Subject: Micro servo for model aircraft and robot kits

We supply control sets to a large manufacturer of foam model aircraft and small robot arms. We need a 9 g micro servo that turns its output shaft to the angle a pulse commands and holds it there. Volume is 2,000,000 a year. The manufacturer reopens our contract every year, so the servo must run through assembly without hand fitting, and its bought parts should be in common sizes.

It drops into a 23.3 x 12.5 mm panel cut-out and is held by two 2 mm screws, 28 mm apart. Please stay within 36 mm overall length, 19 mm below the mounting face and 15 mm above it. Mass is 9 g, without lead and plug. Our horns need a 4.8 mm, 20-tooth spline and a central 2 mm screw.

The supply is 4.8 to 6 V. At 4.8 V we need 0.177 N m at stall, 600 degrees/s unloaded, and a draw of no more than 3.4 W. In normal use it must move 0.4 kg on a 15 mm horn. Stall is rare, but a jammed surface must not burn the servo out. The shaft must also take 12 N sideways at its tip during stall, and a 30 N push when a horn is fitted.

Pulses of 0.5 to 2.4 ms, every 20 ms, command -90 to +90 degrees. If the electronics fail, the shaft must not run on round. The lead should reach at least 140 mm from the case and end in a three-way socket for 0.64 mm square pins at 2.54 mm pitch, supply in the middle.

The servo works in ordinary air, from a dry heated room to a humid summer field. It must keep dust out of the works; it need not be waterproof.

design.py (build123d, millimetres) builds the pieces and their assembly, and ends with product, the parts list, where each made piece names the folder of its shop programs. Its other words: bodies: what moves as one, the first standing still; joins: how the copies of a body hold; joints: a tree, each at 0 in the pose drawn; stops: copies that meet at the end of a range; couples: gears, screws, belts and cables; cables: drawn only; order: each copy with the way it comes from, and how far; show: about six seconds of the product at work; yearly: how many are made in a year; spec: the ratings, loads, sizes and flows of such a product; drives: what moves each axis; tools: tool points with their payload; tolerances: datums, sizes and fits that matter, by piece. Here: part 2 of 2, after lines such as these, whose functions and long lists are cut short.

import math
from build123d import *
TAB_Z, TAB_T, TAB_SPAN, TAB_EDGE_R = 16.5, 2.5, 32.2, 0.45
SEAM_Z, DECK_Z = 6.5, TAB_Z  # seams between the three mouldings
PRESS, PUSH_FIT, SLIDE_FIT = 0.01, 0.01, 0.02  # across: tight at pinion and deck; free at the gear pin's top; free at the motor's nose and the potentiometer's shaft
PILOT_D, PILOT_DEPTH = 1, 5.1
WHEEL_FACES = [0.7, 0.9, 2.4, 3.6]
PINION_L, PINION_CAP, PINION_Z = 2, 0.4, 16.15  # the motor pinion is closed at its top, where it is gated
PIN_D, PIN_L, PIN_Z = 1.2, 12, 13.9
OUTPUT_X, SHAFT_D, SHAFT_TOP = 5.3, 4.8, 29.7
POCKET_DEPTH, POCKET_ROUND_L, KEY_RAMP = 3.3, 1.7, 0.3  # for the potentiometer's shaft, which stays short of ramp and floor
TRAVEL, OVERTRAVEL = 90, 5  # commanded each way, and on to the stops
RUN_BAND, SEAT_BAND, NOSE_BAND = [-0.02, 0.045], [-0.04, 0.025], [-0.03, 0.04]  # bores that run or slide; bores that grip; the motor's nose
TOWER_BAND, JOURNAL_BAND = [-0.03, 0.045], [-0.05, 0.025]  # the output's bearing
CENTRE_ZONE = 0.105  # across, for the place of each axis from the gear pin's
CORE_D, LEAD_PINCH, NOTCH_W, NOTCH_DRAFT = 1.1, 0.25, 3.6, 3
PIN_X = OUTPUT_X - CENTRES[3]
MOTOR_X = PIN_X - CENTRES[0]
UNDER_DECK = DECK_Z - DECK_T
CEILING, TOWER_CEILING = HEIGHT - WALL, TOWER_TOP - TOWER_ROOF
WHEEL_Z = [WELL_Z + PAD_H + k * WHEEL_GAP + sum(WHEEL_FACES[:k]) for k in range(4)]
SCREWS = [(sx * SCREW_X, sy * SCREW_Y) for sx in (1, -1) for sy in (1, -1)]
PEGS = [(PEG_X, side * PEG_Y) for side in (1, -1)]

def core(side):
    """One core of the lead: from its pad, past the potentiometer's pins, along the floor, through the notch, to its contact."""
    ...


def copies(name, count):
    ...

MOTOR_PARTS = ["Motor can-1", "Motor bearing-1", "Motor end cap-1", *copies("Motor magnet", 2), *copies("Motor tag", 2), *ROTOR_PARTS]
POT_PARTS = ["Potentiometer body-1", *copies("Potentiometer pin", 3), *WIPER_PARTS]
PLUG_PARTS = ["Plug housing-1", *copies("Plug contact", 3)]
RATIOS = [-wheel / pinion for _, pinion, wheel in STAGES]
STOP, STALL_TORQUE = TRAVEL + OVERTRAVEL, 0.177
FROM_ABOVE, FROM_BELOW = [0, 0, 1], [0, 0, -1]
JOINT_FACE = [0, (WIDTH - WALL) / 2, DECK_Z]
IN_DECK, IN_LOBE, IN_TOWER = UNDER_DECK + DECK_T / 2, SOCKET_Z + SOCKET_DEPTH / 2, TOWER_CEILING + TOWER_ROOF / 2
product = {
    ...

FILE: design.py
    "joints": [
        {"name": "output", "type": "hinge", "on": "case", "moves": "output", "at": [OUTPUT_X, 0, TOWER_CEILING], "axis": [0, 0, 1], "range": [-STOP, STOP]},
        {"name": "third gear", "type": "hinge", "on": "case", "moves": "third gear", "at": [PIN_X, 0, WHEEL_Z[2]], "axis": [0, 0, 1]},
        # The second gear lies on the case's saddle, but idles on the potentiometer's shaft, which turns with the output
        {"name": "second gear", "type": "hinge", "on": "case", "moves": "second gear", "at": [OUTPUT_X, 0, WHEEL_Z[1]], "axis": [0, 0, 1]},
        {"name": "first gear", "type": "hinge", "on": "case", "moves": "first gear", "at": [PIN_X, 0, WHEEL_Z[0]], "axis": [0, 0, 1]},
        {"name": "rotor", "type": "hinge", "on": "case", "moves": "rotor", "at": [MOTOR_X, 0, UNDER_DECK], "axis": [0, 0, 1]},
    ],
    "stops": [{"joint": "output", "at": end, "between": ["Output gear-1", "Top cover-1"]} for end in (-STOP, STOP)],
    "couples": [
        {"follows": "third gear", "drive": "output", "ratio": RATIOS[3], "between": ["Third gear-1", "Output gear-1"]},
        {"follows": "second gear", "drive": "third gear", "ratio": RATIOS[2], "between": ["Second gear-1", "Third gear-1"]},
        {"follows": "first gear", "drive": "second gear", "ratio": RATIOS[1], "between": ["First gear-1", "Second gear-1"]},
        {"follows": "rotor", "drive": "first gear", "ratio": RATIOS[0], "between": ["Motor pinion-1", "First gear-1"]},
    ],
    # U1 holds the motor to 4.8 V on a higher supply and trims a stall to the peak below. At that stall the teeth's nominal bending stress is 61 MPa (acetal) and 86 (glass-filled nylon) in the last mesh,
    # and 41 (nylon) and 59 (acetal) in the one before: just under yield, so stall is a rare load. The rated torque gives a third of that.
    # Peak and speed are what the servo must give: on a supply of 4.8 V the motor has 0.21 N m at full duty, and 619 degrees/s
    "drives": [{"joint": "output", "by": ["Motor can-1", "Motor rotor-1"], "rated": 0.06, "peak": STALL_TORQUE, "speed": 600, "brake": False}],
    # The rated torque lifts 0.4 kg on a horn of 15 mm; the horn is the user's, so the tool point stands on the shaft's tip
    "tools": [{"on": "Output gear-1", "at": [OUTPUT_X, 0, SHAFT_TOP], "payload_kg": 0.4}],
    # Supply: one rail, 4.8 to 6 V from the host, 0.6 A at stall; red core to pad +, brown core to pad - (28 AWG, 1.4 A).
    # Logic: 4.1 to 5.3 V, 5 mA, from that rail through D1, for the controller U1 and the potentiometer.
    # Command: pulses of 0.5 to 2.4 ms every 20 ms, 5 V high (3.3 V on a supply up to 5.3 V); orange core to pad S, then through R1 to U1.
    # Motor: driven by the H-bridge U2 (1.8 A, with current and heat cut-outs); its tags are soldered into the board, the one that turns the wiper up in pad 1. U1 scales the duty to 4.8 V, trims it to 84 % below a quarter of full speed, brakes in the bridge rather than into the supply, and cuts a stall back after 3 s.
    # Potentiometer: its wiper goes to U1; its three pins are soldered into the board.
    # There is no brake and no stop button: without pulses the motor coasts, and the host cuts the supply.
    "cables": [{"d": CORE_D, "finish": finish, "through": core(side)} for side, finish in ((1, "#f08a1c plastic"), (0, "#d01c1c plastic"), (-1, "#5a3420 plastic"))],
    "order": [
        {"put": ["Middle case-1"]},
        {"put": ["Gear pin-1"], "from": FROM_ABOVE, "travel": 6},
        # The case locates potentiometer and motor: each is pushed home on its bare back
        {"put": POT_PARTS, "from": FROM_BELOW, "travel": 20},
        {"group": "motor", "steps": [
            {"put": MOTOR_PARTS},
            {"put": ["Motor pinion-1"], "from": FROM_ABOVE, "travel": 4},
        ]},
        {"put": ["@motor"], "from": FROM_BELOW, "travel": 20},
        # The nylon gears are conditioned at 50 % humidity before they go in
        {"put": ["First gear-1"], "from": FROM_ABOVE, "travel": 12},
        {"put": ["Second gear-1"], "from": FROM_ABOVE, "travel": 12},
        {"put": ["Third gear-1"], "from": FROM_ABOVE, "travel": 10},
        # The wiper is centred, and the shaft's head stands on an anvil; teeth and journal are greased before the cover goes on
        {"put": ["Output gear-1"], "from": FROM_ABOVE, "travel": 8},
        {"put": ["Top cover-1"], "from": FROM_ABOVE, "travel": 16},
        # Turned over in a nest; the board drops over the seated tags and pins, and is soldered where it lies
        {"put": ["Board-1"], "from": FROM_BELOW, "travel": 6},
        # The lead is already soldered to the board; only its plug is a piece
        {"put": PLUG_PARTS, "from": FROM_ABOVE, "travel": 6},
        {"put": ["Bottom cover-1"], "from": FROM_BELOW, "travel": 6},
        {"put": copies("Case screw", 4), "from": FROM_BELOW, "travel": 22},
    ],
    "show": [
        {"move": {"output": TRAVEL}, "seconds": 1.2},
        {"move": {"output": -TRAVEL}, "seconds": 2},
        {"move": {"output": TRAVEL / 2}, "seconds": 1.6},
        {"move": {"output": 0}, "seconds": 1.2},
    ],
    # Deck and cover are measured from their joint face and the gear pin's seat
    "tolerances": {
        "Middle case": {"datums": [JOINT_FACE, [PIN_X, 0, IN_DECK], [*SCREWS[0], IN_DECK]], "features": [
            {"at": [PIN_X, 0, IN_DECK], "d": PIN_D - PRESS, "size": SEAT_BAND},
            {"at": [OUTPUT_X, 0, IN_DECK], "size": RUN_BAND, "position": CENTRE_ZONE},
            {"at": [MOTOR_X, 0, IN_DECK], "size": NOSE_BAND, "position": CENTRE_ZONE},
            *[{"at": [OUTPUT_X + x, y, IN_DECK], "size": SEAT_BAND} for x, y in PEGS],
        ]},
        "Top cover": {"datums": [JOINT_FACE, [PIN_X, 0, IN_LOBE], [*SCREWS[0], DECK_Z + PILOT_DEPTH / 2]], "features": [
            {"at": [PIN_X, 0, IN_LOBE], "size": SEAT_BAND},
            {"at": [OUTPUT_X, 0, IN_TOWER], "size": TOWER_BAND, "position": CENTRE_ZONE},
        ]},
        "Motor pinion": {"features": [{"at": [0, 0, PINION_L / 2], "size": SEAT_BAND}]},
        **{gear: {"features": [{"at": [0, 0, face], "size": RUN_BAND}]} for gear, face in zip(("First gear", "Second gear", "Third gear"), WHEEL_FACES)},
        "Output gear": {"features": [
            {"at": [0, 0, POCKET_ROUND_L / 2], "size": RUN_BAND},
            {"at": [0, SHAFT_D / 2, IN_TOWER - WHEEL_Z[3]], "size": JOURNAL_BAND},
        ]},
    },
    "spec": {
        "grams": 9, "size": [TAB_SPAN, None, SHAFT_TOP], "volts": 4.8, "watts": 3.4,
        # Stall, the horn's side force at stall, and a thumb that pushes the horn on
        "loads": [
            {"joint": "output", "newton_metres": STALL_TORQUE},
            {"on": "Output gear-1", "newtons": 12, "way": [0, 1, 0], "at": [OUTPUT_X, 0, SHAFT_TOP]},
            {"on": "Output gear-1", "newtons": 30, "way": [0, 0, -1], "at": [OUTPUT_X, 0, SHAFT_TOP]},
        ],
    },
}
